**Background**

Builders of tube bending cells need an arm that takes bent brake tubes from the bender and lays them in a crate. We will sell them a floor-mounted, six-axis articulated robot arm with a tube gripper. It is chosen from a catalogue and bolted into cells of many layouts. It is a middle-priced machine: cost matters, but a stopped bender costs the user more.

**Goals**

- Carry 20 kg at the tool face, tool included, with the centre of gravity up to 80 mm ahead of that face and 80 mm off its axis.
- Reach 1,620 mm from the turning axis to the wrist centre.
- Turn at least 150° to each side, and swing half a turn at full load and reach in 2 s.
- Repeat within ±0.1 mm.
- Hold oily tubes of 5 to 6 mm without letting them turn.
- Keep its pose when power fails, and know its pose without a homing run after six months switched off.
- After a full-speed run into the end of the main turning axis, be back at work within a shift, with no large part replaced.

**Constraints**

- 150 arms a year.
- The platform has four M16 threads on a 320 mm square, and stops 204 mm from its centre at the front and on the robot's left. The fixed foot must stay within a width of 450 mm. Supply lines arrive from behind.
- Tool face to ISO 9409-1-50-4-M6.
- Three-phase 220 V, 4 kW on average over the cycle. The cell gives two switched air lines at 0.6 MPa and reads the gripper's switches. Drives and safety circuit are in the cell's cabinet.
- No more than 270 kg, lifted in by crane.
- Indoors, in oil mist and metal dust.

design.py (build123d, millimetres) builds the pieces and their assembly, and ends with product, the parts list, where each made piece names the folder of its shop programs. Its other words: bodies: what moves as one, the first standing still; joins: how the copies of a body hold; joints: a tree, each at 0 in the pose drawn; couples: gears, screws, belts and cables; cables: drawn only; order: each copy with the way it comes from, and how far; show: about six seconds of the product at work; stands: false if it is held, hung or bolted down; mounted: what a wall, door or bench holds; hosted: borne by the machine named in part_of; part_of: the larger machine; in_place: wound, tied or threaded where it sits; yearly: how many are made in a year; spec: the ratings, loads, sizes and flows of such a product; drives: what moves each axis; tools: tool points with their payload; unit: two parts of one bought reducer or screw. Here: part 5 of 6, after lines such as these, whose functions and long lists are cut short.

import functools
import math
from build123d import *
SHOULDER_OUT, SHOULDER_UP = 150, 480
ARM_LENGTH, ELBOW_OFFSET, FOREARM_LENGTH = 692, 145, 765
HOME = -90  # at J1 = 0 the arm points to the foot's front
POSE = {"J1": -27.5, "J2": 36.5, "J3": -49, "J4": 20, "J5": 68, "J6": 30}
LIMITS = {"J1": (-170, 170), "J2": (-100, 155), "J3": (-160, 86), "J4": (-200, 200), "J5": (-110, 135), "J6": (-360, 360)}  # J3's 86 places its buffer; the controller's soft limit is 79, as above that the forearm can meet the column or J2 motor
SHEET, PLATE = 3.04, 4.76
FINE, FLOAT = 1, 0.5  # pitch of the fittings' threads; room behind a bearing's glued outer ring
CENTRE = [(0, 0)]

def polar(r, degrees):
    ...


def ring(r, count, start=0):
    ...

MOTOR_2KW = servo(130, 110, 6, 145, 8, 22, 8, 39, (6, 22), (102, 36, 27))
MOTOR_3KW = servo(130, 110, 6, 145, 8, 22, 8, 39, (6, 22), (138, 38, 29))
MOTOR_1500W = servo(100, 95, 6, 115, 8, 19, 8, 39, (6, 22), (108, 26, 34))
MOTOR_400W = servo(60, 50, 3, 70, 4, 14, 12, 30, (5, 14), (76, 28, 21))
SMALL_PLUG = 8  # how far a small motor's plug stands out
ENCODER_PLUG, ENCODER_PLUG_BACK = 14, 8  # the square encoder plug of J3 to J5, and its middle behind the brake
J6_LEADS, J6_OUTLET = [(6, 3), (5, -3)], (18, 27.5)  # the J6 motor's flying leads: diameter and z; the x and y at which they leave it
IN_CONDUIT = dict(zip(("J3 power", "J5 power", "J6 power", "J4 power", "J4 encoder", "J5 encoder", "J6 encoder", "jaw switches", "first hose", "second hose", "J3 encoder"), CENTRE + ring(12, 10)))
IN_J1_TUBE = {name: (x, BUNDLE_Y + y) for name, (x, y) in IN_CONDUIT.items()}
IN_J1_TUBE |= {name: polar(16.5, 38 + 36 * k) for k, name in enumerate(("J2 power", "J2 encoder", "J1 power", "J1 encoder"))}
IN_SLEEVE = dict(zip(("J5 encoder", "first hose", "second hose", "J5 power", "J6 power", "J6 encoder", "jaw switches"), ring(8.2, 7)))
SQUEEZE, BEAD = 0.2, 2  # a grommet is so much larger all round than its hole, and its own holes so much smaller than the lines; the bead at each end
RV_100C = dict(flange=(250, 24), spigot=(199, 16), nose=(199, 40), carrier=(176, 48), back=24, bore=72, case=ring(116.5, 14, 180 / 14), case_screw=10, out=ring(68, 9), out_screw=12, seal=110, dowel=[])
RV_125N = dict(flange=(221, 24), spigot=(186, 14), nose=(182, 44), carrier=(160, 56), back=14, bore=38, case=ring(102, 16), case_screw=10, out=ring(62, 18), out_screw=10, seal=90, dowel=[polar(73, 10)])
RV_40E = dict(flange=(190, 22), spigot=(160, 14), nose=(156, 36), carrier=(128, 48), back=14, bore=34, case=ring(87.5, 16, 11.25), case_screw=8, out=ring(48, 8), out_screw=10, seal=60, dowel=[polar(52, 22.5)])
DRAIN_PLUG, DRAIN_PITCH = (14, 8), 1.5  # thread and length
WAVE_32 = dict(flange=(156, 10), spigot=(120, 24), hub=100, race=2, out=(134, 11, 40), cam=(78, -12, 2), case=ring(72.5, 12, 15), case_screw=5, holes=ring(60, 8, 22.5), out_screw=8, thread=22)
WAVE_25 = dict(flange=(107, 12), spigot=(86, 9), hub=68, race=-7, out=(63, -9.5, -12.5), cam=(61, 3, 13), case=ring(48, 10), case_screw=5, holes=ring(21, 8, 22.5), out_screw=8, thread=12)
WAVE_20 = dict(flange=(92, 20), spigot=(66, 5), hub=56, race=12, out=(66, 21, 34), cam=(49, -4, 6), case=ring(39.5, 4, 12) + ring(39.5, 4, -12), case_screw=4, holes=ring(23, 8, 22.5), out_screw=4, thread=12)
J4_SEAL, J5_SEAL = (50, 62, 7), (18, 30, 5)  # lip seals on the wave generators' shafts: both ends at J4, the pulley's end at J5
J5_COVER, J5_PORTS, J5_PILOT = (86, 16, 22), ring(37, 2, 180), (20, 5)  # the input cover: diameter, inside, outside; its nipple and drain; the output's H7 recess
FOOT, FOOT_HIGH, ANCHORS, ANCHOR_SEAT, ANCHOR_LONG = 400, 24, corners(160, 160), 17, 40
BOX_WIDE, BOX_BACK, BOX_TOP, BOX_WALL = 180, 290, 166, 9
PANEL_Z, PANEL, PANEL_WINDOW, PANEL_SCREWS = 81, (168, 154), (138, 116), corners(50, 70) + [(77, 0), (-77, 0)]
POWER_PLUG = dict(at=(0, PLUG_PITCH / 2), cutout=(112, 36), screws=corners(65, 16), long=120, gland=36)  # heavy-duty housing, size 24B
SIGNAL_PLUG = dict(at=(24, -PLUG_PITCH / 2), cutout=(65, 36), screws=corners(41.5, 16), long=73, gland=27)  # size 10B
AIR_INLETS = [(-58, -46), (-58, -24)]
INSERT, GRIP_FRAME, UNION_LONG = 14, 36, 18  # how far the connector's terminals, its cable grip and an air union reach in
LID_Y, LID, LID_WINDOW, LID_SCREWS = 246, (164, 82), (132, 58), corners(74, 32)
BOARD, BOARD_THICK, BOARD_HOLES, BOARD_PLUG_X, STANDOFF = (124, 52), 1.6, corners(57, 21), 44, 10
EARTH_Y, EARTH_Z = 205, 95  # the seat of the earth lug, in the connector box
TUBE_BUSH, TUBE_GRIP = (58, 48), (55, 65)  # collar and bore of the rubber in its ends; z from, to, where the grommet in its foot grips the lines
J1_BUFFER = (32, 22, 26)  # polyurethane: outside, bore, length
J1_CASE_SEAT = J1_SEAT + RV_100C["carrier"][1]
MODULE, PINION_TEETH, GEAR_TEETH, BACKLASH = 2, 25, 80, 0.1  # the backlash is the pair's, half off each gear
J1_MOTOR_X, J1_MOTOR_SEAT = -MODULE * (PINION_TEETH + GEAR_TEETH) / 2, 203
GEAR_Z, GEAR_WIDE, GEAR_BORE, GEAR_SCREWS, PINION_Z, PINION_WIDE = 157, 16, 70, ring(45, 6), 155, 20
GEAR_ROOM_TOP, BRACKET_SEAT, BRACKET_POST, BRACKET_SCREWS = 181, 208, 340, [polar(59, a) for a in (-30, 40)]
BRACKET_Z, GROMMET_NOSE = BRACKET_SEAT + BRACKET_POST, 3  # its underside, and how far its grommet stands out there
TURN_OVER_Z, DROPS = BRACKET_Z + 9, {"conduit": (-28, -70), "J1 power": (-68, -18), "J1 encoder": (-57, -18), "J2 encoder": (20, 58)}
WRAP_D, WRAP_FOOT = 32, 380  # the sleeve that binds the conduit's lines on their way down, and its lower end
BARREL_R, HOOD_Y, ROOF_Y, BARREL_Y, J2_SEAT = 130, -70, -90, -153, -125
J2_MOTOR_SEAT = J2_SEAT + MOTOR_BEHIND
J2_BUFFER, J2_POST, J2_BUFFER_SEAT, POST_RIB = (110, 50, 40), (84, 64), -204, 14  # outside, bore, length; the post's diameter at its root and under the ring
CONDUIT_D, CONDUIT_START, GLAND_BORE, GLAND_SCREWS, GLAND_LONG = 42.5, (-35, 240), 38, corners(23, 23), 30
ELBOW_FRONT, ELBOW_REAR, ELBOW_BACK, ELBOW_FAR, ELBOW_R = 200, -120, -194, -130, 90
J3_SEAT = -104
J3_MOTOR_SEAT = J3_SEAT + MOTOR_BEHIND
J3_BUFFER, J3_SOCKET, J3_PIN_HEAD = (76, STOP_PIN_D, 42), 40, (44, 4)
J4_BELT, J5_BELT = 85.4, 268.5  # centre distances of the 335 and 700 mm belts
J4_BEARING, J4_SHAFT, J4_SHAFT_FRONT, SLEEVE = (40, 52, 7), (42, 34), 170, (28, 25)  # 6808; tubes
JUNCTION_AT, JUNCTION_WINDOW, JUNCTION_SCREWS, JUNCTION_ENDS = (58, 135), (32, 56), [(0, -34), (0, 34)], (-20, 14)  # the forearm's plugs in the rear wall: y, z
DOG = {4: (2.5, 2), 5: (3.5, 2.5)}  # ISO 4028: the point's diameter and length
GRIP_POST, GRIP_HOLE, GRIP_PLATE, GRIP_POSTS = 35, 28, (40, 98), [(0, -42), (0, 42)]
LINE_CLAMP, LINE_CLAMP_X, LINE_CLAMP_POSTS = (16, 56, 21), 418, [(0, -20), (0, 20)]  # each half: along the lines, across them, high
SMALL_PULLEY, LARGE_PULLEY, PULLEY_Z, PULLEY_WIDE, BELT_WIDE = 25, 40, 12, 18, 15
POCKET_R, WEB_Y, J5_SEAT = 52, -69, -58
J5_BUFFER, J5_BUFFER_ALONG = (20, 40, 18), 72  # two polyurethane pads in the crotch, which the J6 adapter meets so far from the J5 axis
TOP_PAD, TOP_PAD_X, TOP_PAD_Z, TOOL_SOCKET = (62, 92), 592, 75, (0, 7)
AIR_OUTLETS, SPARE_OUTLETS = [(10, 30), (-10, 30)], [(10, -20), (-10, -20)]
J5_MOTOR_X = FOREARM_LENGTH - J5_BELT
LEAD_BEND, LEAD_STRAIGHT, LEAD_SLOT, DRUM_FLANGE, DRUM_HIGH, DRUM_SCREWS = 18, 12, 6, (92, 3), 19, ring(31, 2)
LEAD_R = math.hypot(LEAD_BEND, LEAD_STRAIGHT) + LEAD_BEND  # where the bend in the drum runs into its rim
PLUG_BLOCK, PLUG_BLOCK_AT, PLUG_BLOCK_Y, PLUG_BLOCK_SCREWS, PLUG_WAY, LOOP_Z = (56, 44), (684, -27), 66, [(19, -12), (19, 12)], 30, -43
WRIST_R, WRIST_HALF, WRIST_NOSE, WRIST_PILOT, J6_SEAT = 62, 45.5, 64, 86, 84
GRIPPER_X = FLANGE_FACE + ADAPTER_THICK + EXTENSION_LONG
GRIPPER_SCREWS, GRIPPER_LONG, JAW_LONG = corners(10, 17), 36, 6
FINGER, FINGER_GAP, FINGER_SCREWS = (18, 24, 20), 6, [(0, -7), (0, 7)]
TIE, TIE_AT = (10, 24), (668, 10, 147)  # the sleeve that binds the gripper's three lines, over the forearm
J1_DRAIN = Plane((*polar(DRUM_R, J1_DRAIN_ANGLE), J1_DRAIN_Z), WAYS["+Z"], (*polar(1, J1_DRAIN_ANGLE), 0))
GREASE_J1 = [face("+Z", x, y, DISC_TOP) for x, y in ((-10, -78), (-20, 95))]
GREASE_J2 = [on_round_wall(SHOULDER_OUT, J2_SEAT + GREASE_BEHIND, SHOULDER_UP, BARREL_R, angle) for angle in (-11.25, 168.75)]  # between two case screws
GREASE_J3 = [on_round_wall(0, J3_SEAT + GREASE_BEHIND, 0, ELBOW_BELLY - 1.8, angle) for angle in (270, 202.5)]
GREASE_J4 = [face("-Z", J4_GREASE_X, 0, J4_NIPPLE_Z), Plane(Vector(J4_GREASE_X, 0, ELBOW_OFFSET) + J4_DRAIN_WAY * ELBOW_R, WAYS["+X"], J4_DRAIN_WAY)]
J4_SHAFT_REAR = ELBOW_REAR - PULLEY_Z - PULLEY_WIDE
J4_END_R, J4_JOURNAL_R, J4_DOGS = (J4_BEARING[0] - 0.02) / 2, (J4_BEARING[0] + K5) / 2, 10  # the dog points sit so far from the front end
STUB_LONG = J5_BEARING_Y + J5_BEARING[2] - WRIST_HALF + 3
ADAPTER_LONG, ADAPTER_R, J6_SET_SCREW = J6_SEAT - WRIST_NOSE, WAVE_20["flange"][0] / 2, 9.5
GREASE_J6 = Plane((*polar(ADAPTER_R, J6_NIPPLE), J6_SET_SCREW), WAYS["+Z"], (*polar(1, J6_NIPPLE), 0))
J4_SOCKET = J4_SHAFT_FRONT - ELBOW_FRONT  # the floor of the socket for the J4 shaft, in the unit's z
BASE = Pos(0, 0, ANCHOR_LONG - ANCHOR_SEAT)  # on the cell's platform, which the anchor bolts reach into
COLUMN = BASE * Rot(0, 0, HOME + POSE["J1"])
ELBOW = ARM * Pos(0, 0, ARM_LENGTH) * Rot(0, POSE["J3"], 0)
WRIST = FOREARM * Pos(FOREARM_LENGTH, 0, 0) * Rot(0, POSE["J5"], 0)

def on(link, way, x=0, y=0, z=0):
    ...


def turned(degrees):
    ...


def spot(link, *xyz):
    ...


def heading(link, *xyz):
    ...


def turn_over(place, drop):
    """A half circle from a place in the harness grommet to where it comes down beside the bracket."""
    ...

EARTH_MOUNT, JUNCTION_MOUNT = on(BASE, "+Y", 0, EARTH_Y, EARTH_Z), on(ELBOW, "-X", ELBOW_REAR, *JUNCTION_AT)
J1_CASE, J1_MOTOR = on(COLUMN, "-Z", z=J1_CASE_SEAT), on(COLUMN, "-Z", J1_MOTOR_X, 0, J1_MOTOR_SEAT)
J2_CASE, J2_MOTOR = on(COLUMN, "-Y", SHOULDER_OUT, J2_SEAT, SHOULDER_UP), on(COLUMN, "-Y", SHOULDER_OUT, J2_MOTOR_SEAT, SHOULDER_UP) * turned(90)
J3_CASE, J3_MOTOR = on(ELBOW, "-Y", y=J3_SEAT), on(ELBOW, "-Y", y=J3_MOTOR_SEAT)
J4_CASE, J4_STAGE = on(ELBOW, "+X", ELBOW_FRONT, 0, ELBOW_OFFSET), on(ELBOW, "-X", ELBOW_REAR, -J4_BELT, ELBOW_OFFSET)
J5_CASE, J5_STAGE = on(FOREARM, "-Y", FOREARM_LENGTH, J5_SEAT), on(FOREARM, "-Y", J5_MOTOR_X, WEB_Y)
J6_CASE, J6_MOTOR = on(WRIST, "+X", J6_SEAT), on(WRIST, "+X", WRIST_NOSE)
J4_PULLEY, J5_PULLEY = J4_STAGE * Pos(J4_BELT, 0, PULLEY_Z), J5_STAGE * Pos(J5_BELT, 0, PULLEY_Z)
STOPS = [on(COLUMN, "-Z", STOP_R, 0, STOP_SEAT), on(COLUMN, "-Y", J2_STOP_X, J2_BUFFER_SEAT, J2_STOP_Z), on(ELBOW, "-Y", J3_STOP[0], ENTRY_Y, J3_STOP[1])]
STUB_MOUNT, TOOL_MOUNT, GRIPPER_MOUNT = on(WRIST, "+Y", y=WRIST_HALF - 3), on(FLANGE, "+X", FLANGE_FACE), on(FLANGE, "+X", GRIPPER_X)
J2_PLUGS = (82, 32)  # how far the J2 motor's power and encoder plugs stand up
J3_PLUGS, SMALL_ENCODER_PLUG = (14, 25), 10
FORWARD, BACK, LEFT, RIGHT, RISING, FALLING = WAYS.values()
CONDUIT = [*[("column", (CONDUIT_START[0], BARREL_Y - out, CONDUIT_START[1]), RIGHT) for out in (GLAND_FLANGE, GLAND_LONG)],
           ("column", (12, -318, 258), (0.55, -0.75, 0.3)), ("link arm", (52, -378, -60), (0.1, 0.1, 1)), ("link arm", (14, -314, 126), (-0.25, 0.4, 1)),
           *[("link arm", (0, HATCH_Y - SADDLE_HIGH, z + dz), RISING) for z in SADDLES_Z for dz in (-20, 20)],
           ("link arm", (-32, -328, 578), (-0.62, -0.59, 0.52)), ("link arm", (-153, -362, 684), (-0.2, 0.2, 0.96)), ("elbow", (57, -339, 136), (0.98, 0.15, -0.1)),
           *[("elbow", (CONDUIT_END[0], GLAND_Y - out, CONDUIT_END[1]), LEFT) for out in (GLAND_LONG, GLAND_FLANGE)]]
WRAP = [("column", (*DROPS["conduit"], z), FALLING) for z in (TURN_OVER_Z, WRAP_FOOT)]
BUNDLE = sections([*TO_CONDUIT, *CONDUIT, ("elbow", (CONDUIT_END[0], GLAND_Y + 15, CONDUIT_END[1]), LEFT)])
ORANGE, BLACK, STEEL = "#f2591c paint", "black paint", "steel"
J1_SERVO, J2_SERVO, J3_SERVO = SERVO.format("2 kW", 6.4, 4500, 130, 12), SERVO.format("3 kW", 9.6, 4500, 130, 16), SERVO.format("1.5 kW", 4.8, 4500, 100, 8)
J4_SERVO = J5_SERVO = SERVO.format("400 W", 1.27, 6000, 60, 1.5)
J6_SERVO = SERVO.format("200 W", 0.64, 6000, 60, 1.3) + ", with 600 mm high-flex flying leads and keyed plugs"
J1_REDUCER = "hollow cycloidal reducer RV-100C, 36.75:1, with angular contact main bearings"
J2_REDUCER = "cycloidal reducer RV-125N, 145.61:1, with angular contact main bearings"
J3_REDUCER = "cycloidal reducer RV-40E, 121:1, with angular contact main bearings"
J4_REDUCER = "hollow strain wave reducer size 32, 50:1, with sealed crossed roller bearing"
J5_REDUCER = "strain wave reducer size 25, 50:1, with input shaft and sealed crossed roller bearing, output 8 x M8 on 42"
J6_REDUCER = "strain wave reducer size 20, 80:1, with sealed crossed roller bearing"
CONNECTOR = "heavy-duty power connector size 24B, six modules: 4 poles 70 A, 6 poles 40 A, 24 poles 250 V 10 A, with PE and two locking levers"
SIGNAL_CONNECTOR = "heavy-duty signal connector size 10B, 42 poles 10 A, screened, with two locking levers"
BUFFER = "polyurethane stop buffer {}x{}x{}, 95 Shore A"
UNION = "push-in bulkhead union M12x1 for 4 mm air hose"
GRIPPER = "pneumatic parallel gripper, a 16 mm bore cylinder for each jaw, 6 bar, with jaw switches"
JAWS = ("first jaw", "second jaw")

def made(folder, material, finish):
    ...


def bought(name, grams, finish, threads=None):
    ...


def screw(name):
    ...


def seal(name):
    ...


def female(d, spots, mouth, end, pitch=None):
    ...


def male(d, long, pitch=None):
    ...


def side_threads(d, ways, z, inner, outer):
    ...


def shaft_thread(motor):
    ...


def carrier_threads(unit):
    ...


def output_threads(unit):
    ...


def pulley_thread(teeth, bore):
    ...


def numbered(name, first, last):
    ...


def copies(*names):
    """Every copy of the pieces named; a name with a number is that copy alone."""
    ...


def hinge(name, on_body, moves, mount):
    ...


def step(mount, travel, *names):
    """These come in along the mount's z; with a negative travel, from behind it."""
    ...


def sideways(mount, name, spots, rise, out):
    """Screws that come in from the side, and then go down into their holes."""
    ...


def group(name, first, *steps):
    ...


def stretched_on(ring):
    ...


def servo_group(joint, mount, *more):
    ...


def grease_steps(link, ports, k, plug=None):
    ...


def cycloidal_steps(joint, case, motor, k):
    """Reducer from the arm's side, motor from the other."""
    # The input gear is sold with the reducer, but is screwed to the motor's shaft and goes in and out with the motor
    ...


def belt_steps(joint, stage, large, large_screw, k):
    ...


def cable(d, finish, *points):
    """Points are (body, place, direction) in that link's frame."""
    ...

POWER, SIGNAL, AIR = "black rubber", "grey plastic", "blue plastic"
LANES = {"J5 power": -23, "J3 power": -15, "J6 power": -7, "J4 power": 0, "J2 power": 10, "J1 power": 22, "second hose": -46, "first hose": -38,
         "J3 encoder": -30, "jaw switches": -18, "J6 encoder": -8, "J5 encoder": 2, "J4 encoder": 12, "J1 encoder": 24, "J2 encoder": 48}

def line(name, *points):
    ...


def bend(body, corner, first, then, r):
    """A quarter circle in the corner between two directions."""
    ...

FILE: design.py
def up_the_tube(name, *onward):
    """From its connector or air inlet, under the deck, through the grommet in the J1 tube's foot and straight up into the one on the bracket."""
    lane, (x, y, _) = LANES[name], Vector(IN_J1_TUBE[name]).rotate(Axis.Z, HOME)
    behind_panel = lambda across, z: [("base", (across, BOX_BACK + PLATE - deep, z), RIGHT) for deep in (INSERT, GRIP_FRAME + 2)]
    if "power" in name:
        start = [*behind_panel(lane, POWER_Z), ("base", (lane, 165, 14), RIGHT)]
    elif "hose" in name:
        u, v = AIR_INLETS[name == "second hose"]
        start = [("base", (u, BOX_BACK + PLATE - UNION_LONG, PANEL_Z - v), RIGHT), ("base", (lane, 236, 70), FALLING), ("base", (lane, 190, 34), RIGHT)]
    else:
        pole = SIGNAL_PLUG["at"][0] + 0.6 * lane - 6
        start = [*behind_panel(pole, SIGNAL_Z), ("base", ((pole + lane) / 2, 224, 76), FALLING), ("base", (lane, 190, 34), RIGHT)]
    low = 17.5 + 0.8 * y
    twisting = [("base", (x, y, TUBE_GRIP[1]), RISING), ("column", (*IN_J1_TUBE[name], BRACKET_Z - GROMMET_NOSE), RISING)]
    return line(name, *start, *bend("base", (x, y, low), RIGHT, RISING, TUBE_GRIP[0] - low), *twisting, *onward)


def in_the_column(name, *onward):
    return up_the_tube(name, *turn_over(IN_J1_TUBE[name], DROPS[name]), *onward)


def through_conduit(name, *onward):
    return up_the_tube(name, *[(body, plane.from_local_coords(IN_CONDUIT[name]), plane.z_dir) for body, plane in BUNDLE], *onward)


def to_j4_motor(r, end):
    """With one turn of slack, so that the motor can be drawn out of the rear wall as far as its plugs."""
    x, ways = 70, (BACK, FALLING, FORWARD, RISING, BACK)
    turn_of_slack = [("elbow", (x + dx, 7 * k - 102, ELBOW_OFFSET + dz), way) for k, ((dx, dz), way) in enumerate(zip([*ring(r, 4, 90), (0, r)], ways))]
    return *turn_of_slack, ("elbow", (ELBOW_REAR + end[0], end[1] - J4_BELT, ELBOW_OFFSET), BACK)


def through_j4(name, *onward):
    """Two cables: from the base to the junction, and from there round to the grip plate, through the sleeve and the clamp."""
    y, z = IN_SLEEVE[name]
    front, rear = [("elbow", (ELBOW_REAR - end, JUNCTION_AT[0] - y, JUNCTION_AT[1] + 2 * z), BACK) for end in JUNCTION_ENDS]
    dx, _, dz = BUNDLE[-1][1].from_local_coords(IN_CONDUIT[name]) - BUNDLE[-1][1].origin
    r = 22 - y / 2  # the turns lie one within the other, at 3.5 diameters or more, and never move
    out, back = (Vector(ELBOW_REAR - GRIP_POST - SHEET - BEAD - r, *place) for place in (rear[1][1:], (y, ELBOW_OFFSET + z)))
    across = (back - out).normalized()
    twisting = [("elbow", (J4_SHAFT_REAR, y, ELBOW_OFFSET + z), FORWARD), *[("forearm", (LINE_CLAMP_X + side * (LINE_CLAMP[0] / 2 + BEAD), y, z), FORWARD) for side in (-1, 1)]]
    return [through_conduit(name, ("elbow", (138 + dx, -88, 112 + dz), (-0.5, 1, -0.5)), ("elbow", (102 + dx, -14, 88 + dz), (-0.5, 1, 0)), ("elbow", (0, 56 - y, 118 + 2 * z), (-1, 0.1, 0.3)), front),
            line(name, rear, *bend("elbow", out, BACK, across, r), *bend("elbow", back, across, FORWARD, r), *twisting, *onward)]


def to_plug_block(y, z):
    """Under the J5 motor, and up from the room to the block's rear face."""
    return ("forearm", (J5_MOTOR_X - 6, y, -42), (1, 0.2, 0)), ("forearm", (614, 58, z - 2), (1, 0.8, 0.2)), ("forearm", (BLOCK_REAR, PLUG_BLOCK_Y + 12, z), FORWARD)


def j6_lead(d, z, finish):
    """From the motor through the stub axle, round the drum and through the rolling loop to the block. The two leads lie side by side on the drum."""
    y, first = WRIST_HALF + STUB_LONG + DRUM_HIGH / 2 + 1.5 + z, math.degrees(math.atan2(-LEAD_STRAIGHT, LEAD_BEND))
    wound = [first + (90 + POSE["J5"] - first) * k / 4 for k in range(4)]
    loop_x = BLOCK_REAR - 5 - math.radians(LIMITS["J5"][1] - POSE["J5"]) * LEAD_R / 2
    loop_r = (LEAD_R - LOOP_Z) / 2
    in_slot = [("wrist", (LEAD_BEND + x, y, w - LEAD_STRAIGHT), (-w, 0, x)) for x, w in (polar(LEAD_BEND, angle) for angle in (205, 245, 285))]
    on_drum = [("wrist", (x, y, w), (-w, 0, x)) for x, w in (polar(LEAD_R, angle) for angle in wound)]
    return cable(d, finish, *bend("wrist", (0, J6_OUTLET[1], z), BACK, LEFT, LEAD_BEND), *bend("wrist", (0, y, z), LEFT, FALLING, LEAD_BEND)[:2],
                 *in_slot, *on_drum, ("forearm", (FOREARM_LENGTH, y, LEAD_R), BACK), ("forearm", (loop_x, y, LEAD_R), BACK),
                 ("forearm", (loop_x - loop_r, y, LEAD_R - loop_r), FALLING), ("forearm", (loop_x, y, LOOP_Z), FORWARD), ("forearm", (BLOCK_REAR, y, LOOP_Z), FORWARD))


def to_top_pad(place, z):
    x, y = TOP_PAD_X + place[0], place[1]
    low = 38 - place[0] / 4
    return ("forearm", (J5_MOTOR_X - 6, y / 2 + place[0] / 4, low + 2), FORWARD), *bend("forearm", (x, y, low), FORWARD, RISING, 15), ("forearm", (x, y, z), RISING)


def to_gripper(d, place, top, port, lane, rise=0):
    x, y = TOP_PAD_X + place[0], place[1]
    gathered = [("forearm", (TIE_AT[0] + end * TIE[1] / 2, TIE_AT[1] + 0.45 * (lane - TIE_AT[1]), TIE_AT[2] + rise), FORWARD) for end in (-1, 1)]
    return cable(d, POWER, ("forearm", (x, y, TOP_PAD_Z + top), RISING), *gathered, ("forearm", (765, lane, 100), (1, 0, -0.9)),
                 ("wrist", (95, lane, 72), (1, 0, -0.06)), ("wrist", (185, lane - 18, 58), (1, -0.2, -0.1)), ("flange", (GRIPPER_X + port[2], *port[:2]), FALLING))


def tie(size, finish, body, at, way):
    """A band round one or more lines; size is its diameter and length."""
    return cable(size[0], finish, *[(body, Vector(at) + Vector(way).normalized() * end * size[1] / 2, way) for end in (-1, 1)])


J2_PLUG_Y, J2_ENCODER_Y = J2_MOTOR_SEAT + MOTOR_3KW["stator"] - 26, J2_MOTOR_SEAT + MOTOR_3KW["stator"] + MOTOR_3KW["brake"] + MOTOR_3KW["encoder"] / 2
J2_PLUG_Z, J2_ENCODER_Z = SHOULDER_UP + 65 + J2_PLUGS[0], SHOULDER_UP + 43 + J2_PLUGS[1]
BLOCK_REAR = PLUG_BLOCK_AT[0] - PLUG_BLOCK[0] / 2
(POWER_Z, POWER_SIDE), (SIGNAL_Z, SIGNAL_SIDE) = ((PANEL_Z - plug["at"][1], plug["at"][0] + plug["cutout"][0] / 2 - 1) for plug in (POWER_PLUG, SIGNAL_PLUG))
SMALL_PLUG_R, SMALL_PLUG_DEEP = MOTOR_400W["flange"] / 2 + SMALL_PLUG / 2, MOTOR_400W["stator"] - 26
SMALL_ENCODER_R, SMALL_ENCODER_DEEP = 0.33 * MOTOR_400W["flange"] + SMALL_ENCODER_PLUG, MOTOR_400W["stator"] + MOTOR_400W["brake"] + ENCODER_PLUG_BACK
J3_POWER_END = (MOTOR_1500W["flange"] / 2 + J3_PLUGS[0], J3_MOTOR_SEAT + MOTOR_1500W["stator"] - 26, 0)
J3_ENCODER_END = (0.33 * MOTOR_1500W["flange"] + J3_PLUGS[1], J3_MOTOR_SEAT + MOTOR_1500W["stator"] + MOTOR_1500W["brake"] + ENCODER_PLUG_BACK, 0)
CABLES = [
    in_the_column("J1 power", ("column", (*DROPS["J1 power"], 480), FALLING), ("column", (-52, 44, 402), (0.4, 0.7, -0.5)), ("column", (-10, 86, 316), (-0.2, 0, -1)),
                  ("column", (-50, 78, 279), (-1, -0.2, 0)), ("column", (J1_MOTOR_X + 19.5, 72, 279), BACK)),
    in_the_column("J1 encoder", ("column", (*DROPS["J1 encoder"], 430), FALLING), ("column", (-50, 62, 362), (0, 1, -0.3)), ("column", (-75, 97, 354.5), BACK),
                  ("column", (J1_MOTOR_X, 70.9, 354.5), RIGHT)),
    up_the_tube("J2 power", ("column", (*IN_J1_TUBE["J2 power"], TURN_OVER_Z), RISING), ("column", (110, 22, J2_PLUG_Z + 40), (1, 0.12, 0)),
                ("column", (SHOULDER_OUT, J2_PLUG_Y, J2_PLUG_Z), FALLING)),
    in_the_column("J2 encoder", ("column", (56, 88, 480), (0.8, 0.6, 0)), ("column", (104, 120, J2_ENCODER_Z), (0.2, 0, 1)), ("column", (128, 113, J2_ENCODER_Z + 23), (1, -0.3, 0)),
                  ("column", (SHOULDER_OUT, J2_ENCODER_Y, J2_ENCODER_Z), FALLING)),
    cable(4, "red plastic", ("base", (BOARD_PLUG_X, LID_Y, BOX_TOP - STANDOFF - BOARD_THICK), FALLING), ("base", (66, 212, 96), FALLING), ("base", (72, 234, 50), LEFT),
          ("base", (73, 260, 76), (0, 0.4, 1)), ("base", (70, 272, 104), (-0.3, 0.4, 1)), ("base", (SIGNAL_SIDE, BOX_BACK - 7, SIGNAL_Z), (-1, 0.5, 0.3))),  # battery pairs, with slack to lift the lid
    cable(4, "green plastic", ("base", (-26, EARTH_Y + 2.8, EARTH_Z), BACK), ("base", (-70, 232, 74), (0, 1, -0.6)), ("base", (-70, 266, 52), (0, 1, -0.4)),
          ("base", (-POWER_SIDE, BOX_BACK - 7, POWER_Z), (1, 0.3, 0))),  # earth
    cable(WRAP_D, "black plastic", *WRAP),  # it also keeps the lines off the edge of the column's roof
    cable(CONDUIT_D, "black plastic", *CONDUIT),  # its corrugations aren't drawn
    tie((CONDUIT_D + 3, 6), SIGNAL, *CONDUIT[-4]),  # a band keeps the divided conduit shut in the J3 loop
    through_conduit("J3 power", ("elbow", (150, -72, 76), (-0.2, 0.7, -0.7)), ("elbow", J3_POWER_END, BACK)),
    through_conduit("J3 encoder", ("elbow", (162, -66, 70), (0, 0.9, -0.5)), ("elbow", (80, 52, 4), (-0.2, 1, -0.1)), ("elbow", J3_ENCODER_END, BACK)),
    through_conduit("J4 power", *to_j4_motor(28, (SMALL_PLUG_DEEP + 9, SMALL_PLUG_R))),
    through_conduit("J4 encoder", *to_j4_motor(21, (SMALL_ENCODER_DEEP + ENCODER_PLUG / 2, SMALL_ENCODER_R - 4))),
    *through_j4("J5 power", ("forearm", (J5_MOTOR_X - SMALL_PLUG_R - SMALL_PLUG / 2, WEB_Y + SMALL_PLUG_DEEP + 4, 0), FORWARD)),
    *through_j4("J5 encoder", *bend("forearm", (447, *IN_SLEEVE["J5 encoder"]), FORWARD, LEFT, 17)[1:], *bend("forearm", (447, WEB_Y + SMALL_ENCODER_DEEP, 0), LEFT, FORWARD, 17)[1:2],
                ("forearm", (J5_MOTOR_X - SMALL_ENCODER_R, WEB_Y + SMALL_ENCODER_DEEP, 0), FORWARD)),
    *through_j4("J6 power", *to_plug_block(-4, -20)), j6_lead(*J6_LEADS[0], POWER),
    *through_j4("J6 encoder", *to_plug_block(6, -11)), j6_lead(*J6_LEADS[1], SIGNAL),
    *[hose for name, place in zip(("first hose", "second hose"), AIR_OUTLETS) for hose in through_j4(name, *to_top_pad(place, TOP_PAD_Z - UNION_LONG))],
    *through_j4("jaw switches", *to_top_pad(TOOL_SOCKET, TOP_PAD_Z - 10)),
    # The gripper's lines arc free over the wrist and belong to the tool. With it on, the controller's soft limits are J5 -60 to 75 and J6 +-90, or +-180 while J5 is under 45;
    # within these the lines need 550 of their 560 mm
    *[to_gripper(4, place, 32, (side * 18, 24.5, 16), 10 + side * 4.5) for side, place in zip((-1, 1), AIR_OUTLETS)],
    to_gripper(3, TOOL_SOCKET, 30, (0, 12.5, 26), 10, 3), tie(TIE, POWER, "forearm", TIE_AT, FORWARD),
]


product = {
    "name": "Six-axis articulated industrial robot arm, 20 kg, with tube gripper",
    "yearly": 150,
    "pieces": {
        "Base": made("base", "ductile iron", ORANGE),
        "Anchor bolt": screw("ISO4762 M16x40") | {"hosted": True},
        "Connector panel": made("connector_panel", "mild steel S235", ORANGE),
        "Panel screw": screw("ISO4762 M5x16"),
        "Base connector": bought(CONNECTOR, 420, "grey paint"),
        "Base plug": bought(CONNECTOR, 500, "grey paint"),
        "Signal connector": bought(SIGNAL_CONNECTOR, 210, "grey paint"),
        "Signal plug": bought(SIGNAL_CONNECTOR, 260, "grey paint"),
        "Connector screw": screw("ISO4762 M4x10"),
        "Air inlet": bought(UNION, 18, "blue plastic", male(12, UNION_LONG, FINE)),
        "Earth lug": bought("ring cable lug M6 for a 4 mm2 earth wire", 2, "tin"),
        "Earth screw": screw("ISO4762 M6x10"),
        "Battery lid": made("battery_lid", "aluminium 5052-H32", ORANGE),
        "Lid screw": screw("ISO7380 M4x10"),
        "Battery board": {"folder": "battery_board", "material": "FR4", "finish": "green plastic"},
        "Board spacer": bought("hexagon spacer M3x10, female both ends", 1.6, "brass", female(3, CENTRE, STANDOFF, 0)),
        "Spacer screw": screw("ISO7380 M3x8"),
        "Board screw": screw("ISO7380 M3x6"),
        "Cable tube": made("cable_tube", "steel C45", "blackened steel"),
        "Cable tube O-ring": seal("ORING 59x2"),
        "Cable tube screw": screw("ISO4762 M4x14"),
        "J1 reducer carrier": bought(J1_REDUCER, 11200, STEEL, carrier_threads(RV_100C)),
        "J1 carrier O-ring": seal("ORING 110x2.5"),
        "J1 carrier screw": screw("ISO4762 M12x45"),
        "Drain plug": bought("taper screw plug DIN 906 M14x1.5", 7, "zinc steel", male(*DRAIN_PLUG, DRAIN_PITCH)),
        "Stop pin cover": made("stop_pin_cover", "aluminium 5052-H32", ORANGE),
        "Stop pin cover screw": screw("ISO7380 M4x10"),
        "Column": made("column", "ductile iron", ORANGE),
        "J1 reducer case": bought(J1_REDUCER, 7600, STEEL),
        "J1 reducer O-ring": seal("ORING 195x2.5"),
        "J1 case screw": screw("ISO4762 M10x40"),
        "Grease nipple": bought("grease nipple DIN 71412 M6", 4, "zinc steel", male(6, 6)),
        "Vent plug": bought("taper screw plug DIN 906 M8x1", 2.5, "zinc steel", male(8, 8, FINE)),
        "J1 reducer input": bought(J1_REDUCER, 700, STEEL, female(5, GEAR_SCREWS, GEAR_Z, GEAR_Z - 8.5)),
        "Centre gear": made("centre_gear", "case-hardening steel 16MnCr5", STEEL),
        "Centre gear screw": screw("ISO4762 M5x16"),
        "Centre gear bearing outer ring": bought("ball bearing 6814, 70x90x10", 75, STEEL),
        "Centre gear bearing inner ring": bought("ball bearing 6814, 70x90x10", 60, STEEL),
        "J1 lip seal": seal("radial shaft lip seal 60x75x8 NBR") | {"grams": 18},
        "J1 motor stator": bought(J1_SERVO, 4900, BLACK),
        "J1 motor rotor": bought(J1_SERVO, 2100, STEEL, shaft_thread(MOTOR_2KW)),
        "J1 motor brake": bought(J1_SERVO, 1400, BLACK),
        "J1 motor encoder": bought(J1_SERVO, 300, "black plastic"),
        "J1 motor key": bought("parallel key DIN 6885 A 6x6x22", 5, STEEL),
        "J1 motor O-ring": seal("ORING 107x2"),
        "J1 motor screw": screw("ISO4762 M8x25"),
        "Pinion": made("pinion", "case-hardening steel 16MnCr5", STEEL),
        "Pinion washer": bought("shaft end washer 6.6x28x3", 14, STEEL),
        "Pinion screw, thread lock": screw("ISO4762 M6x16"),
        "Bracket post": bought(f"hexagon spacer M8x{BRACKET_POST}, male and female", 390, "blackened steel", male(8, 12) + female(8, CENTRE, BRACKET_POST, BRACKET_POST - 14)),
        "Harness bracket": made("harness_bracket", "aluminium 5052-H32", BLACK),
        "Bracket screw, thread lock": screw("ISO4762 M8x14"),
        "Harness grommet": seal("slit multi-cable grommet for a 52 mm hole") | {"grams": 24},
        "Cable tube bush": seal("rubber end bush for a 52 mm bore") | {"grams": 6},
        "Cable tube grommet": seal("slit multi-cable end grommet for a 52 mm bore") | {"grams": 26},
        "J1 stop pin": made("j1_stop_pin", "structural steel S355", "blackened steel"),
        "J1 stop buffer": bought(BUFFER.format(*J1_BUFFER), 13, "black plastic"),
        "Stop pin set screw": screw("ISO4026 M6x8"),
        "J2 stop buffer": bought(BUFFER.format(*J2_BUFFER), 360, "black plastic"),
        "Buffer washer": bought("shaft end washer 13.5x64x5", 120, "zinc steel"),
        "Buffer screw": screw("ISO4762 M12x25"),
        "J3 stop pin": made("j3_stop_pin", "alloy steel 42CrMo4", "blackened steel"),
        "J3 stop buffer": bought(BUFFER.format(*J3_BUFFER), 190, "black plastic"),
        "Stop pin screw": screw("ISO4762 M10x90"),
        "J2 reducer case": bought(J2_REDUCER, 5400, STEEL),
        "J2 reducer carrier": bought(J2_REDUCER, 8100, STEEL, carrier_threads(RV_125N)),
        "J2 reducer input gear": bought(J2_REDUCER, 400, STEEL),
        "J2 reducer O-ring": seal("ORING 182x2.5"),
        "J2 case screw": screw("ISO4762 M10x40"),
        "J2 carrier O-ring": seal("ORING 90x2.5"),
        "J2 motor stator": bought(J2_SERVO, 6500, BLACK),
        "J2 motor rotor": bought(J2_SERVO, 2900, STEEL, shaft_thread(MOTOR_3KW)),
        "J2 motor brake": bought(J2_SERVO, 1500, BLACK),
        "J2 motor encoder": bought(J2_SERVO, 300, "black plastic"),
        "J2 motor key": bought("parallel key DIN 6885 A 6x6x22", 5, STEEL),
        "J2 motor O-ring": seal("ORING 107x2"),
        "J2 motor screw": screw("ISO4762 M8x25"),
        "Input gear screw": screw("ISO4762 M6x45"),
        "Hub dowel": screw("ISO2338 8x20"),
        "J2 clamp ring": made("j2_clamp_ring", "structural steel S355", "zinc steel"),
        "J2 carrier screw": screw("ISO4762 M10x45"),
        "J3 reducer case": bought(J3_REDUCER, 3700, STEEL),
        "J3 reducer carrier": bought(J3_REDUCER, 5300, STEEL, carrier_threads(RV_40E)),
        "J3 reducer input gear": bought(J3_REDUCER, 300, STEEL),
        "J3 reducer O-ring": seal("ORING 156x2.5"),
        "J3 case screw": screw("ISO4762 M8x35"),
        "J3 carrier O-ring": seal("ORING 60x2.5"),
        "J3 motor stator": bought(J3_SERVO, 3400, BLACK),
        "J3 motor rotor": bought(J3_SERVO, 1300, STEEL, shaft_thread(MOTOR_1500W)),
        "J3 motor brake": bought(J3_SERVO, 800, BLACK),
        "J3 motor encoder": bought(J3_SERVO, 100, "black plastic"),
        "J3 motor key": bought("parallel key DIN 6885 A 6x6x22", 5, STEEL),
        "J3 motor O-ring": seal("ORING 92x2"),
        "J3 motor screw": screw("ISO4762 M8x20"),
        "J3 clamp ring": made("j3_clamp_ring", "structural steel S355", "zinc steel"),
        "J3 carrier screw": screw("ISO4762 M10x45"),
        "Conduit fitting": bought("divisible flanged fitting for NW 36 corrugated conduit, PA6, with holding ribs", 45, "black plastic"),
        "Fitting grommet": seal("slit eleven-line grommet for a 34 mm hole") | {"grams": 8},
        "Fitting screw": screw("ISO4762 M5x14"),
        # The link arm, elbow housing, forearm and wrist body are heat-treated to T6 at the foundry, before they are machined
        "Link arm": made("link_arm", "aluminium A356", ORANGE),
        "Shoulder cover": made("shoulder_cover", "aluminium 5052-H32", ORANGE),
        "Shoulder cover screw": screw("ISO7380 M4x12"),
        "Arm top cover": made("arm_top_cover", "aluminium 5052-H32", ORANGE),
        "Top cover screw": screw("ISO7380 M4x12"),
        "Conduit saddle": bought("hinged holder for NW 36 corrugated conduit, PA6, with holding ribs and steel sleeves for its screws", 32, "black plastic"),
        "Saddle screw, thread lock": screw("ISO4762 M5x18"),
        "Channel cover": made("channel_cover", "aluminium 5052-H32", ORANGE),
        "Channel cover screw": screw("ISO7380 M4x12"),
        "Elbow housing": made("elbow_housing", "aluminium A356", ORANGE),
        "Elbow side cover": made("elbow_side_cover", "aluminium 5052-H32", ORANGE),
        "Side cover screw": screw("ISO7380 M4x10"),
        "Elbow rear cover": made("elbow_rear_cover", "aluminium A356", ORANGE),
        "Rear cover screw": screw("ISO4762 M5x50"),
        "J4 reducer case": bought(J4_REDUCER, 1500, STEEL),
        "J4 reducer output": bought(J4_REDUCER, 1900, STEEL, output_threads(WAVE_32)),

        "J4 wave generator": bought(J4_REDUCER, 500, STEEL, side_threads(5, ("+X", "+Y"), J4_SOCKET - J4_DOGS, J4_BEARING[0] / 2, J4_SEAL[0] / 2)),
        "J4 lip seal": seal("radial shaft lip seal 50x62x7 NBR") | {"grams": 11},
        "J4 port O-ring": seal("ORING 6x2"),
        "Wrist drain plug": bought("taper screw plug DIN 906 M8x1", 2.5, "zinc steel", male(8, 8, FINE)),
        "J4 case screw": screw("ISO4762 M5x20"),
        "J4 shaft": made("j4_shaft", "steel C45", "blackened steel"),
        "J4 shaft set screw": bought("dog point set screw ISO 4028 M5x8", 0.8, "blackened steel", male(5, 8 - DOG[5][1])),
        "J4 shaft bearing outer ring": bought("ball bearing 6808-2RS, 40x52x7", 18, STEEL),
        "J4 shaft bearing inner ring": bought("ball bearing 6808-2RS, 40x52x7", 15, STEEL),
        "J4 shaft snap ring": bought("snap ring WR 40 for a 40 shaft, flat spring wire 2.3x1.5", 3.4, "blackened steel"),
        "Motor plate": made("motor_plate", "mild steel S235", "zinc steel"),
        "Motor plate screw": screw("ISO4762 M5x14"),
        "J4 motor stator": bought(J4_SERVO, 850, BLACK),
        "J4 motor rotor": bought(J4_SERVO, 330, STEEL),
        "J4 motor brake": bought(J4_SERVO, 380, BLACK),
        "J4 motor encoder": bought(J4_SERVO, 90, "black plastic"),
        "J4 motor key": bought("parallel key DIN 6885 A 5x5x14", 2.5, STEEL),
        "J4 motor screw": screw("ISO4762 M4x10"),
        "Motor pulley": bought("timing pulley 25-5M-15, bore 14 with keyway", 55, "aluminium", pulley_thread(SMALL_PULLEY, 14)),
        "Pulley set screw": screw("ISO4026 M4x8"),
        "J4 pulley": bought("timing pulley 40-5M-15, bore 40", 90, "aluminium", pulley_thread(LARGE_PULLEY, 40)),
        "J4 pulley set screw": bought("dog point set screw ISO 4028 M4x10", 0.8, "blackened steel", male(4, 10 - DOG[4][1])),
        "J4 belt": bought("timing belt 335-5M-15, 5 mm pitch, glass cord", 20, "black rubber") | {"material": "rubber CR"},
        "J5 motor stator": bought(J5_SERVO, 850, BLACK),
        "J5 motor rotor": bought(J5_SERVO, 330, STEEL),
        "J5 motor brake": bought(J5_SERVO, 380, BLACK),
        "J5 motor encoder": bought(J5_SERVO, 90, "black plastic"),
        "J5 motor key": bought("parallel key DIN 6885 A 5x5x14", 2.5, STEEL),
        "J5 motor screw": screw("ISO4762 M4x10"),
        "J5 pulley": bought("timing pulley 40-5M-15, bore 14 with keyway", 140, "aluminium", pulley_thread(LARGE_PULLEY, 14)),
        "J5 belt": bought("timing belt 700-5M-15, 5 mm pitch, glass cord", 42, "black rubber") | {"material": "rubber CR"},
        "Forearm junction": bought("modular bulkhead connector with mating plugs, 34 poles for five cables, and two 4 mm hoses", 110, "grey plastic"),
        "Junction screw": screw("ISO4762 M4x10"),
        "Grip post": bought("hexagon spacer M5x35, male and female", 14, "zinc steel", male(5, 8) + female(5, CENTRE, GRIP_POST, GRIP_POST - 10)),
        "Grip plate": made("grip_plate", "aluminium 5052-H32", "aluminium"),
        "Grip grommet": seal("slit seven-line grommet for a 28 mm hole") | {"grams": 4},
        "Grip plate screw, thread lock": screw("ISO4762 M5x10"),
        "Forearm": made("forearm", "aluminium A356", ORANGE),
        "J4 output washer": bought("hardened steel washer 8.4x20x4, 45 HRC", 8, "blackened steel"),
        "J4 output screw": screw("ISO4762 M8x40"),
        "Cable sleeve": made("cable_sleeve", "aluminium 6063-T6", "aluminium"),
        "Sleeve bush": seal("rubber end bush for a 25 mm bore") | {"grams": 2},
        "Line clamp half": bought("half of a two-piece cable clamp, bore 28, aluminium", 34, "aluminium"),
        "Line clamp insert": seal("slit seven-line insert for a 28 mm cable clamp") | {"grams": 12},
        "Line clamp screw, thread lock": screw("ISO4762 M5x50"),
        "Forearm cover": made("forearm_cover", "aluminium 5052-H32", ORANGE),
        "Forearm cover screw": screw("ISO7380 M4x10"),
        "Belt cover": made("belt_cover", "aluminium A356", ORANGE),
        "Belt cover screw": screw("ISO4762 M4x20"),
        "Tensioner": made("tensioner", "mild steel S235", "zinc steel"),
        "Tensioner screw": screw("ISO4762 M4x16"),
        "Jack screw": screw("ISO4026 M4x25"),
        "Jack locknut": screw("ISO4032 M4"),
        "Air outlet": bought(UNION + ", with flow control", 24, "black plastic", male(12, UNION_LONG, FINE)),
        "Spare air outlet": bought(UNION + ", with blanking plug", 20, "black plastic", male(12, UNION_LONG, FINE)),
        "Tool socket": bought("M12 sensor connector, 4 pole, with its plug", 25, "nickel", male(12, 10, FINE)),
        "J5 stop buffer": bought(BUFFER.format(*J5_BUFFER), 17, "black plastic"),
        "J6 plug block": bought("holder with a 6 pole power socket and a 9 pole encoder socket, keyed, with their plugs", 40, "black plastic"),
        "Plug block screw": screw("ISO4762 M4x10"),
        "J5 reducer case": bought(J5_REDUCER, 840, STEEL, female(6, J5_PORTS[:1], J5_COVER[2], WAVE_25["cam"][2]) + female(8, J5_PORTS[1:], J5_COVER[2], WAVE_25["cam"][2], FINE)),
        "J5 reducer output": bought(J5_REDUCER, 400, STEEL, output_threads(WAVE_25)),
        "J5 wave generator": bought(J5_REDUCER, 260, STEEL),
        "J5 input key": bought("parallel key DIN 6885 A 5x5x14", 2.5, STEEL),
        "J5 lip seal": seal("radial shaft lip seal 18x30x5 NBR") | {"grams": 4},
        "Flush grease nipple": bought("flush grease nipple DIN 3405 M6", 2, "zinc steel", male(6, 6)),
        "J5 case screw": screw("ISO4762 M5x20"),
        "J5 dowel": screw("ISO2338 5x12"),
        "J5 clamp flange": made("j5_clamp_flange", "steel C45", "blackened steel"),
        "J5 output screw": bought("low head cap screw DIN 7984 M8x20", 11, "blackened steel", male(8, 20)),
        "J5 bearing outer ring": bought("ball bearing 6816-2RS, 80x100x10", 85, STEEL),
        "J5 bearing inner ring": bought("ball bearing 6816-2RS, 80x100x10", 65, STEEL),
        "Wrist body": made("wrist_body", "aluminium A356", BLACK),
        "Stub axle": made("stub_axle", "steel C45", "blackened steel"),
        "Stub axle screw": screw("ISO4762 M4x30"),
        "Stub axle grommet": seal("slit two-cable grommet for a 22 mm hole") | {"grams": 4},
        "Cable drum": made("cable_drum", "ASA", "black plastic"),
        "Drum screw": screw("ISO4762 M3x16"),
        "J6 adapter": made("j6_adapter", "aluminium 6061-T6", "aluminium"),
        "J6 motor stator": bought(J6_SERVO, 560, BLACK),
        "J6 motor rotor": bought(J6_SERVO, 210, STEEL),
        "J6 motor brake": bought(J6_SERVO, 380, BLACK),
        "J6 motor encoder": bought(J6_SERVO, 90, "black plastic"),
        "J6 motor key": bought("parallel key DIN 6885 A 5x5x14", 2.5, STEEL),
        "J6 motor screw": screw("ISO4762 M4x14"),
        "J6 reducer case": bought(J6_REDUCER, 480, STEEL),
        "J6 reducer output": bought(J6_REDUCER, 420, STEEL, output_threads(WAVE_20) + female(8, CENTRE, WAVE_20["out"][2], WAVE_20["out"][2] - 10, FINE)),
        "J6 wave generator": bought(J6_REDUCER, 110, STEEL, side_threads(4, ["+Y"], J6_SET_SCREW - ADAPTER_LONG, 7, 13.5)),
        "J6 set screw": screw("ISO4026 M4x6"),
        "J6 adapter plug": screw("ISO4026 M5x5"),
        "J6 motor O-ring": seal("ORING 54x1.5"),
        "J6 reducer O-ring": seal("ORING 63x2"),
        "J6 dowel": screw("ISO2338 4x30"),
        "J6 case screw": screw("ISO4762 M4x45"),
        "Tool flange": made("tool_flange", "steel C45", "nickel"),
        "J6 output screw": screw("ISO4762 M4x16"),
        "Tool pin": screw("ISO2338 6x16"),
        "Gripper adapter": made("gripper_adapter", "aluminium 6061-T6", "aluminium"),
        "Adapter screw": screw("ISO4762 M6x16"),
        "Gripper extension": made("gripper_extension", "aluminium 6061-T6", "aluminium"),
        "Extension screw": screw("ISO4762 M5x16"),
        "Gripper body": bought(GRIPPER, 160, "aluminium"),
        "Gripper screw": screw("ISO4762 M4x16"),
        "Gripper jaw": bought(GRIPPER, 32, STEEL, female(3, [((FINGER_GAP + FINGER[0]) / 2, y) for _, y in FINGER_SCREWS], GRIPPER_LONG + JAW_LONG, GRIPPER_LONG)),
        "Finger": made("finger", "aluminium 7075-T6", "aluminium"),
        "Finger liner": made("finger_liner", "TPU", "black rubber"),
        "Finger screw": screw("ISO4762 M3x12"),
    },
    "bodies": {
        "base": copies("Base", "Anchor bolt", "Connector panel", "Panel screw", "Base connector", "Base plug", "Signal connector", "Signal plug", "Connector screw", "Air inlet",
            "Earth lug", "Earth screw", "Battery lid", "Lid screw", "Battery board", "Board spacer", "Spacer screw", "Board screw", "Cable tube", "Cable tube O-ring", "Cable tube screw",
            "J1 reducer carrier", "J1 carrier O-ring", "J1 carrier screw", "Cable tube bush", "Cable tube grommet", "Drain plug-1", "Stop pin cover", "Stop pin cover screw"),
        "column": copies("Column", "J1 reducer case", "J1 reducer O-ring", "J1 case screw", "Grease nipple-1", "Vent plug-1", "Centre gear bearing outer ring", "J1 lip seal",
            "J1 motor stator", "J1 motor brake", "J1 motor encoder", "J1 motor O-ring", "J1 motor screw", "Bracket post", "Harness bracket", "Bracket screw, thread lock",
            "Harness grommet", "J1 stop pin", "J1 stop buffer", "Stop pin set screw", "J2 stop buffer", "Buffer washer", "Buffer screw", "J2 reducer case", "J2 reducer O-ring", "J2 case screw",
            "J2 motor stator", "J2 motor brake", "J2 motor encoder", "J2 motor O-ring", "J2 motor screw", "Grease nipple-2", "Vent plug-2", "Conduit fitting-1",
            *numbered("Fitting screw", 1, 4), "Fitting grommet-1"),
        "link arm": copies("J2 reducer carrier", "J2 carrier O-ring", "J2 carrier screw", "J3 reducer carrier", "J3 carrier O-ring", "J3 carrier screw", "Link arm", "Shoulder cover",
            "Shoulder cover screw", "Arm top cover", "Top cover screw", "Conduit saddle-1", *numbered("Saddle screw, thread lock", 1, 2),
            "Conduit saddle-2", *numbered("Saddle screw, thread lock", 3, 4), "Channel cover", "Channel cover screw", *numbered("Hub dowel", 1, 2), "J2 clamp ring", "J3 clamp ring", "Drain plug-2", "Drain plug-3"),
        "elbow": copies("J3 stop pin", "J3 stop buffer", "Stop pin screw", "J3 reducer case", "J3 reducer O-ring", "J3 case screw", "J3 motor stator", "J3 motor brake", "J3 motor encoder",
            "J3 motor O-ring", "J3 motor screw", "Grease nipple-3", "Vent plug-3", "Conduit fitting-2", *numbered("Fitting screw", 5, 8), "Elbow housing",
            "Elbow side cover", "Side cover screw", "Elbow rear cover", "Rear cover screw", "J4 reducer case", "J4 case screw", "J4 shaft bearing outer ring",
            "Motor plate-1", *numbered("Motor plate screw", 1, 4), "J4 motor stator", "J4 motor brake", "J4 motor encoder", "J4 motor screw", "J4 belt",
            "Forearm junction", "Junction screw", "Fitting grommet-2", "J4 lip seal-2", "J4 port O-ring", "Grease nipple-4", "Wrist drain plug-1", *numbered("Grip post", 1, 2), "Grip plate",
            "Grip grommet", "Grip plate screw, thread lock"),
        "forearm": copies("J4 reducer output", "Motor plate-2", *numbered("Motor plate screw", 5, 8), "J5 motor stator", "J5 motor brake", "J5 motor encoder", "J5 motor screw",
            "J5 belt", "Forearm", "J4 output screw", "Cable sleeve", "Sleeve bush", "Forearm cover", "Forearm cover screw", "Belt cover", "Belt cover screw", "Tensioner",
            "Tensioner screw", "Jack screw", "Jack locknut", "Air outlet", "Tool socket", "J5 reducer case", "J5 case screw", "J5 bearing outer ring",
            "Spare air outlet", "J5 stop buffer", "J6 plug block", "Plug block screw", "J4 lip seal-1", "Hub dowel-3", "J4 output washer", *numbered("Grip post", 3, 4), "Line clamp half",
            "Line clamp insert", "Line clamp screw, thread lock", "J5 lip seal", "Flush grease nipple-1", "Wrist drain plug-2"),
        "wrist": copies("J5 reducer output", "J5 output screw", "J5 bearing inner ring", "Wrist body", "Stub axle", "Stub axle screw", "J6 adapter", "J6 motor stator",
            "J6 motor brake", "J6 motor encoder", "J6 motor screw", "J6 reducer case", "J6 adapter plug", "J6 case screw", "Stub axle grommet", "Cable drum", "Drum screw",
            "J5 dowel", "J5 clamp flange", "J6 motor O-ring", "J6 reducer O-ring", "Flush grease nipple-2", "J6 dowel"),
        "flange": copies("J6 reducer output", "Tool flange", "J6 output screw", "Tool pin", "Gripper adapter", "Adapter screw", "Gripper extension", "Extension screw", "Gripper body",
            "Gripper screw", "Wrist drain plug-3"),
        "J1 input": copies("J1 reducer input", "Centre gear", "Centre gear screw", "Centre gear bearing inner ring"),
        "J1 rotor": copies("J1 motor rotor", "J1 motor key", "Pinion", "Pinion washer", "Pinion screw, thread lock"),
        "J2 rotor": copies("J2 reducer input gear", "J2 motor rotor", "J2 motor key", "Input gear screw-1"),
        "J3 rotor": copies("J3 reducer input gear", "J3 motor rotor", "J3 motor key", "Input gear screw-2"),
        "J4 input": copies("J4 wave generator", "J4 shaft", "J4 shaft set screw-1", "J4 shaft set screw-2", "J4 shaft bearing inner ring", "J4 shaft snap ring", "J4 pulley", "J4 pulley set screw"),
        "J4 rotor": copies("J4 motor rotor", "J4 motor key", "Motor pulley-1", "Pulley set screw-1"),
        "J5 rotor": copies("J5 motor rotor", "J5 motor key", "Motor pulley-2", "Pulley set screw-2"),
        "J5 input": copies("J5 pulley", "Pulley set screw-3", "J5 wave generator", "J5 input key"),
        "J6 rotor": copies("J6 motor rotor", "J6 motor key", "J6 wave generator", "J6 set screw"),
        "first jaw": copies("Gripper jaw-1", "Finger-1", "Finger liner-1", *numbered("Finger screw", 1, 2)),
        "second jaw": copies("Gripper jaw-2", "Finger-2", "Finger liner-2", *numbered("Finger screw", 3, 4)),
    },
    # Every screw in a joint, gear or pulley is set with medium thread lock, fittings and plugs with thread sealant, covers on a bead of silicone.
    # "glue" is retaining compound, of the grade that lets a bearing be pulled again; on buffers and liners, polyurethane adhesive.
    "joins": [["J1 lip seal-1", "Column-1", "press"], ["Cable sleeve-1", "Forearm-1", "glue"], ["Tool pin-1", "Gripper adapter-1", "press"],
              ["Cable tube bush-1", "Cable tube-1", "press"], ["Cable tube grommet-1", "Cable tube-1", "press"],
              ["Sleeve bush-1", "Cable sleeve-1", "press"], ["Harness grommet-1", "Harness bracket-1", "press"],
              ["Centre gear bearing outer ring-1", "Column-1", "glue"], ["Centre gear bearing inner ring-1", "J1 reducer input-1", "press"],
              ["J4 shaft bearing outer ring-1", "Elbow housing-1", "glue"], ["J4 shaft bearing inner ring-1", "J4 shaft-1", "press"],
              ["J5 bearing outer ring-1", "Forearm-1", "glue"], ["J5 bearing inner ring-1", "Stub axle-1", "press"],
              ["J1 stop buffer-1", "J1 stop pin-1", "glue"], ["Stub axle grommet-1", "Stub axle-1", "press"],
              ["J4 lip seal-1", "J4 reducer output-1", "press"], ["J4 lip seal-2", "J4 reducer case-1", "press"], ["J5 lip seal-1", "J5 reducer case-1", "press"],
              ["Hub dowel-3", "Forearm-1", "press"], ["J6 dowel-1", "J6 adapter-1", "press"],
              ["Sleeve bush-2", "Cable sleeve-1", "press"], ["Grip grommet-1", "Grip plate-1", "press"], *[[f"Fitting grommet-{k}", f"Conduit fitting-{k}", "press"] for k in (1, 2)],
              ["Line clamp insert-1", "Line clamp half-2", "clamp"],
              *[join for k in (1, 2) for join in ([f"Hub dowel-{k}", "Link arm-1", "press"], [f"J5 stop buffer-{k}", "Forearm-1", "glue"], [f"Finger liner-{k}", f"Finger-{k}", "glue"])]],
    "joints": [
        hinge("J1", "base", "column", on(BASE, "+Z", z=J1_CASE_SEAT)),
        hinge("J2", "column", "link arm", on(COLUMN, "+Y", SHOULDER_OUT, J2_SEAT, SHOULDER_UP)),
        hinge("J3", "link arm", "elbow", on(ELBOW, "+Y", y=J3_SEAT)),
        hinge("J4", "elbow", "forearm", J4_CASE),  # J4 and J6 go more than a turn and have no buffers; the others' stand just beyond their ranges
        hinge("J5", "forearm", "wrist", on(WRIST, "+Y", y=J5_SEAT)),
        hinge("J6", "wrist", "flange", J6_CASE),
        hinge("J1 input", "column", "J1 input", on(COLUMN, "+Z", z=GEAR_Z)),
        hinge("J1 rotor", "column", "J1 rotor", on(COLUMN, "+Z", J1_MOTOR_X, 0, J1_MOTOR_SEAT)),
        hinge("J2 rotor", "column", "J2 rotor", J2_MOTOR),
        hinge("J3 rotor", "elbow", "J3 rotor", J3_MOTOR),
        hinge("J4 input", "elbow", "J4 input", J4_PULLEY),
        hinge("J4 rotor", "elbow", "J4 rotor", J4_STAGE),
        hinge("J5 input", "forearm", "J5 input", J5_CASE),
        hinge("J5 rotor", "forearm", "J5 rotor", J5_STAGE),
        hinge("J6 rotor", "wrist", "J6 rotor", J6_MOTOR),
        *[{"name": name, "type": "slide", "on": "flange", "moves": name, "at": spot(GRIPPER_MOUNT, 0, 0, GRIPPER_LONG - 7), "axis": heading(GRIPPER_MOUNT, side, 0, 0), "range": [-FINGER_GAP / 2, 3]}
          for name, side in zip(JAWS, (1, -1))],
    ],
    "couples": [
        {"follows": "J1 input", "drive": "J1", "ratio": -36.75, "between": ["J1 reducer input-1", "J1 reducer carrier-1"], "unit": True},
        {"follows": "J1 rotor", "drive": "J1 input", "ratio": -GEAR_TEETH / PINION_TEETH, "between": ["Pinion-1", "Centre gear-1"]},
        {"follows": "J2 rotor", "drive": "J2", "ratio": -145.61, "between": ["J2 reducer input gear-1", "J2 reducer carrier-1"], "unit": True},
        {"follows": "J3 rotor", "drive": "J3", "ratio": 121, "between": ["J3 reducer input gear-1", "J3 reducer carrier-1"], "unit": True},
        {"follows": "J4 input", "drive": "J4", "ratio": 50, "between": ["J4 wave generator-1", "J4 reducer output-1"], "unit": True},
        {"follows": "J4 rotor", "drive": "J4 input", "between": ["Motor pulley-1", "J4 pulley-1"], "belt": "J4 belt-1"},
        {"follows": "J5 input", "drive": "J5", "ratio": 50, "between": ["J5 wave generator-1", "J5 reducer output-1"], "unit": True},
        {"follows": "J5 rotor", "drive": "J5 input", "between": ["Motor pulley-2", "J5 pulley-1"], "belt": "J5 belt-1"},
        {"follows": "J6 rotor", "drive": "J6", "ratio": -80, "between": ["J6 wave generator-1", "J6 reducer output-1"], "unit": True},
    ],
    "drives": [  # each is the motor's torque through its gearing, less losses, or the reducer's own limit where that is lower
        *[{"joint": joint, "by": [f"{joint} motor stator-1", f"{joint} motor rotor-1"], "rated": rated, "peak": peak, "speed": speed, "brake": True}
          for joint, rated, peak, speed in (("J1", 600, 1700, 150), ("J2", 1100, 3060, 148), ("J3", 412, 1029, 148), ("J4", 76, 216, 360), ("J5", 51, 127, 360), ("J6", 36, 96, 375))],
        *[{"joint": joint, "by": ["Gripper body-1", f"Gripper jaw-{k}"], "rated": 90, "peak": 110, "speed": 60} for k, joint in enumerate(JAWS, 1)],
    ],
    "tools": [{"on": "Tool flange-1", "at": spot(TOOL_MOUNT, 0, 0, 0), "payload_kg": 20}],
    "cables": CABLES,
    "order": [
        group("J1 reducer", ["J1 reducer case", "J1 reducer carrier", "J1 reducer input"], stretched_on("J1 reducer O-ring"), step(BASE, 60, "Centre gear"), step(BASE, 40, "Centre gear screw"),
              step(BASE, 30, "Centre gear bearing outer ring", "Centre gear bearing inner ring")),
        group("column", ["Column"], step(J1_CASE, 90, "J1 lip seal"), step(J1_CASE, 100, "@J1 reducer"), step(J1_CASE, 70, "J1 case screw"), step(J1_CASE, 20, "J1 carrier O-ring"),
              group("J1 stop", ["J1 stop pin"], step(STOPS[0], 40, "J1 stop buffer")), step(STOPS[0], 90, "@J1 stop"), step(STOPS[0] * Rot(0, 90, 0), 40, "Stop pin set screw"),
              *grease_steps(COLUMN, GREASE_J1, 1)),
        group("cable tube", ["Cable tube"], stretched_on("Cable tube O-ring"), step(BASE, 20, "Cable tube bush")),
        group("foot", ["Base"], step(BASE * J1_DRAIN.location, 20, "Drain plug-1"), step(BASE, 130, "@column"), step(BASE, -110, "J1 carrier screw"), step(BASE, -220, "@cable tube"), step(BASE, -70, "Cable tube screw")),
        {"put": ["@foot"]}, *sideways(BASE, "Anchor bolt", ANCHORS, 60, 120),
        servo_group("J1", J1_MOTOR * turned(180), stretched_on("J1 motor O-ring"), step(J1_MOTOR, 60, "Pinion"), step(J1_MOTOR, 30, "Pinion washer"), step(J1_MOTOR, 40, "Pinion screw, thread lock")),
        step(BASE, 200, "@J1 motor"), step(BASE, 200, "J1 motor screw"),
        step(BASE, 130, "Bracket post"), group("harness bracket", ["Harness bracket"], step(BASE, 20, "Harness grommet")), step(BASE, 60, "@harness bracket"), step(BASE, 60, "Bracket screw, thread lock"),
        *cycloidal_steps("J2", J2_CASE, J2_MOTOR, 1),
        *grease_steps(COLUMN, GREASE_J2, 2),
        *[step(STOPS[1], 60, name) for name in ("J2 stop buffer", "Buffer washer", "Buffer screw")],
        group("link arm", ["Link arm"], step(J2_CASE, -60, *numbered("Hub dowel", 1, 2)), step(J2_CASE, 110, "Drain plug-2", "Drain plug-3")),
        step(J2_CASE, 100, "@link arm"), step(J2_CASE, 110, "J2 clamp ring"), step(J2_CASE, 150, "J2 carrier screw"),
        group("elbow", ["Elbow housing"], *cycloidal_steps("J3", J3_CASE, J3_MOTOR, 2), *grease_steps(ELBOW, GREASE_J3, 3),
              group("J4 reducer", ["J4 reducer case", "J4 reducer output", "J4 wave generator"], step(J4_CASE, 20, "J4 lip seal-1"), step(J4_CASE, -50, "J4 lip seal-2"), step(J4_CASE, -40, "J4 shaft"),
                    step(J4_CASE * Rot(0, 90, 0), 20, "J4 shaft set screw-1"), step(J4_CASE * Rot(-90, 0, 0), 20, "J4 shaft set screw-2")),
              *grease_steps(ELBOW, GREASE_J4, 4, "Wrist drain plug-1"), step(J4_CASE, 20, "J4 port O-ring"),
              step(J4_CASE, 370, "@J4 reducer"), step(J4_CASE, 60, "J4 case screw"), step(J4_STAGE, 50, "J4 shaft bearing outer ring", "J4 shaft bearing inner ring"),
              {"put": copies("J4 shaft snap ring"), "in_place": "opened"},  # it is spread with pliers and passed over the shaft's end before the pulley
              *belt_steps("J4", J4_STAGE, J4_PULLEY, "J4 pulley set screw", 1), step(JUNCTION_MOUNT, 40, "Forearm junction"), step(JUNCTION_MOUNT, 30, "Junction screw"),
              step(STOPS[2], 20, "J3 stop buffer"), step(STOPS[2], 100, "J3 stop pin"), step(STOPS[2], 120, "Stop pin screw")),
        step(J3_CASE, -120, "@elbow"), step(J3_CASE, 110, "J3 clamp ring"), step(J3_CASE, 140, "J3 carrier screw"),
        group("J6 adapter", ["J6 adapter"], step(J6_MOTOR, 40, "J6 dowel"), step(J6_MOTOR, -20, "J6 motor O-ring"), step(J6_MOTOR * GREASE_J6.location, 15, "Flush grease nipple-2")),
        group("J6 reducer", ["J6 reducer case", "J6 reducer output", "J6 wave generator"], stretched_on("J6 reducer O-ring"), step(J6_MOTOR, 20, "Wrist drain plug-3")),
        servo_group("J6", J6_MOTOR, step(J6_MOTOR, 50, "@J6 adapter"), step(J6_MOTOR, -120, "J6 motor screw"), step(J6_MOTOR, 60, "@J6 reducer"),
                    step(J6_MOTOR * Rot(-90, 0, 0), 45, "J6 set screw"), step(J6_MOTOR * Rot(-90, 0, 0), 15, "J6 adapter plug")),
        group("J5 reducer", ["J5 reducer case", "J5 reducer output", "J5 wave generator"], step(J5_CASE, 40, "J5 lip seal"), step(J5_CASE, 20, "Flush grease nipple-1", "Wrist drain plug-2"),
              step(J5_CASE * Rot(0, 90, 0), 20, "J5 input key")),
        group("stub axle", ["Stub axle"], step(STUB_MOUNT, -30, "J5 bearing outer ring", "J5 bearing inner ring")),
        group("sleeve", ["Cable sleeve"], step(J4_CASE, -20, "Sleeve bush-1"), step(J4_CASE, 20, "Sleeve bush-2")),
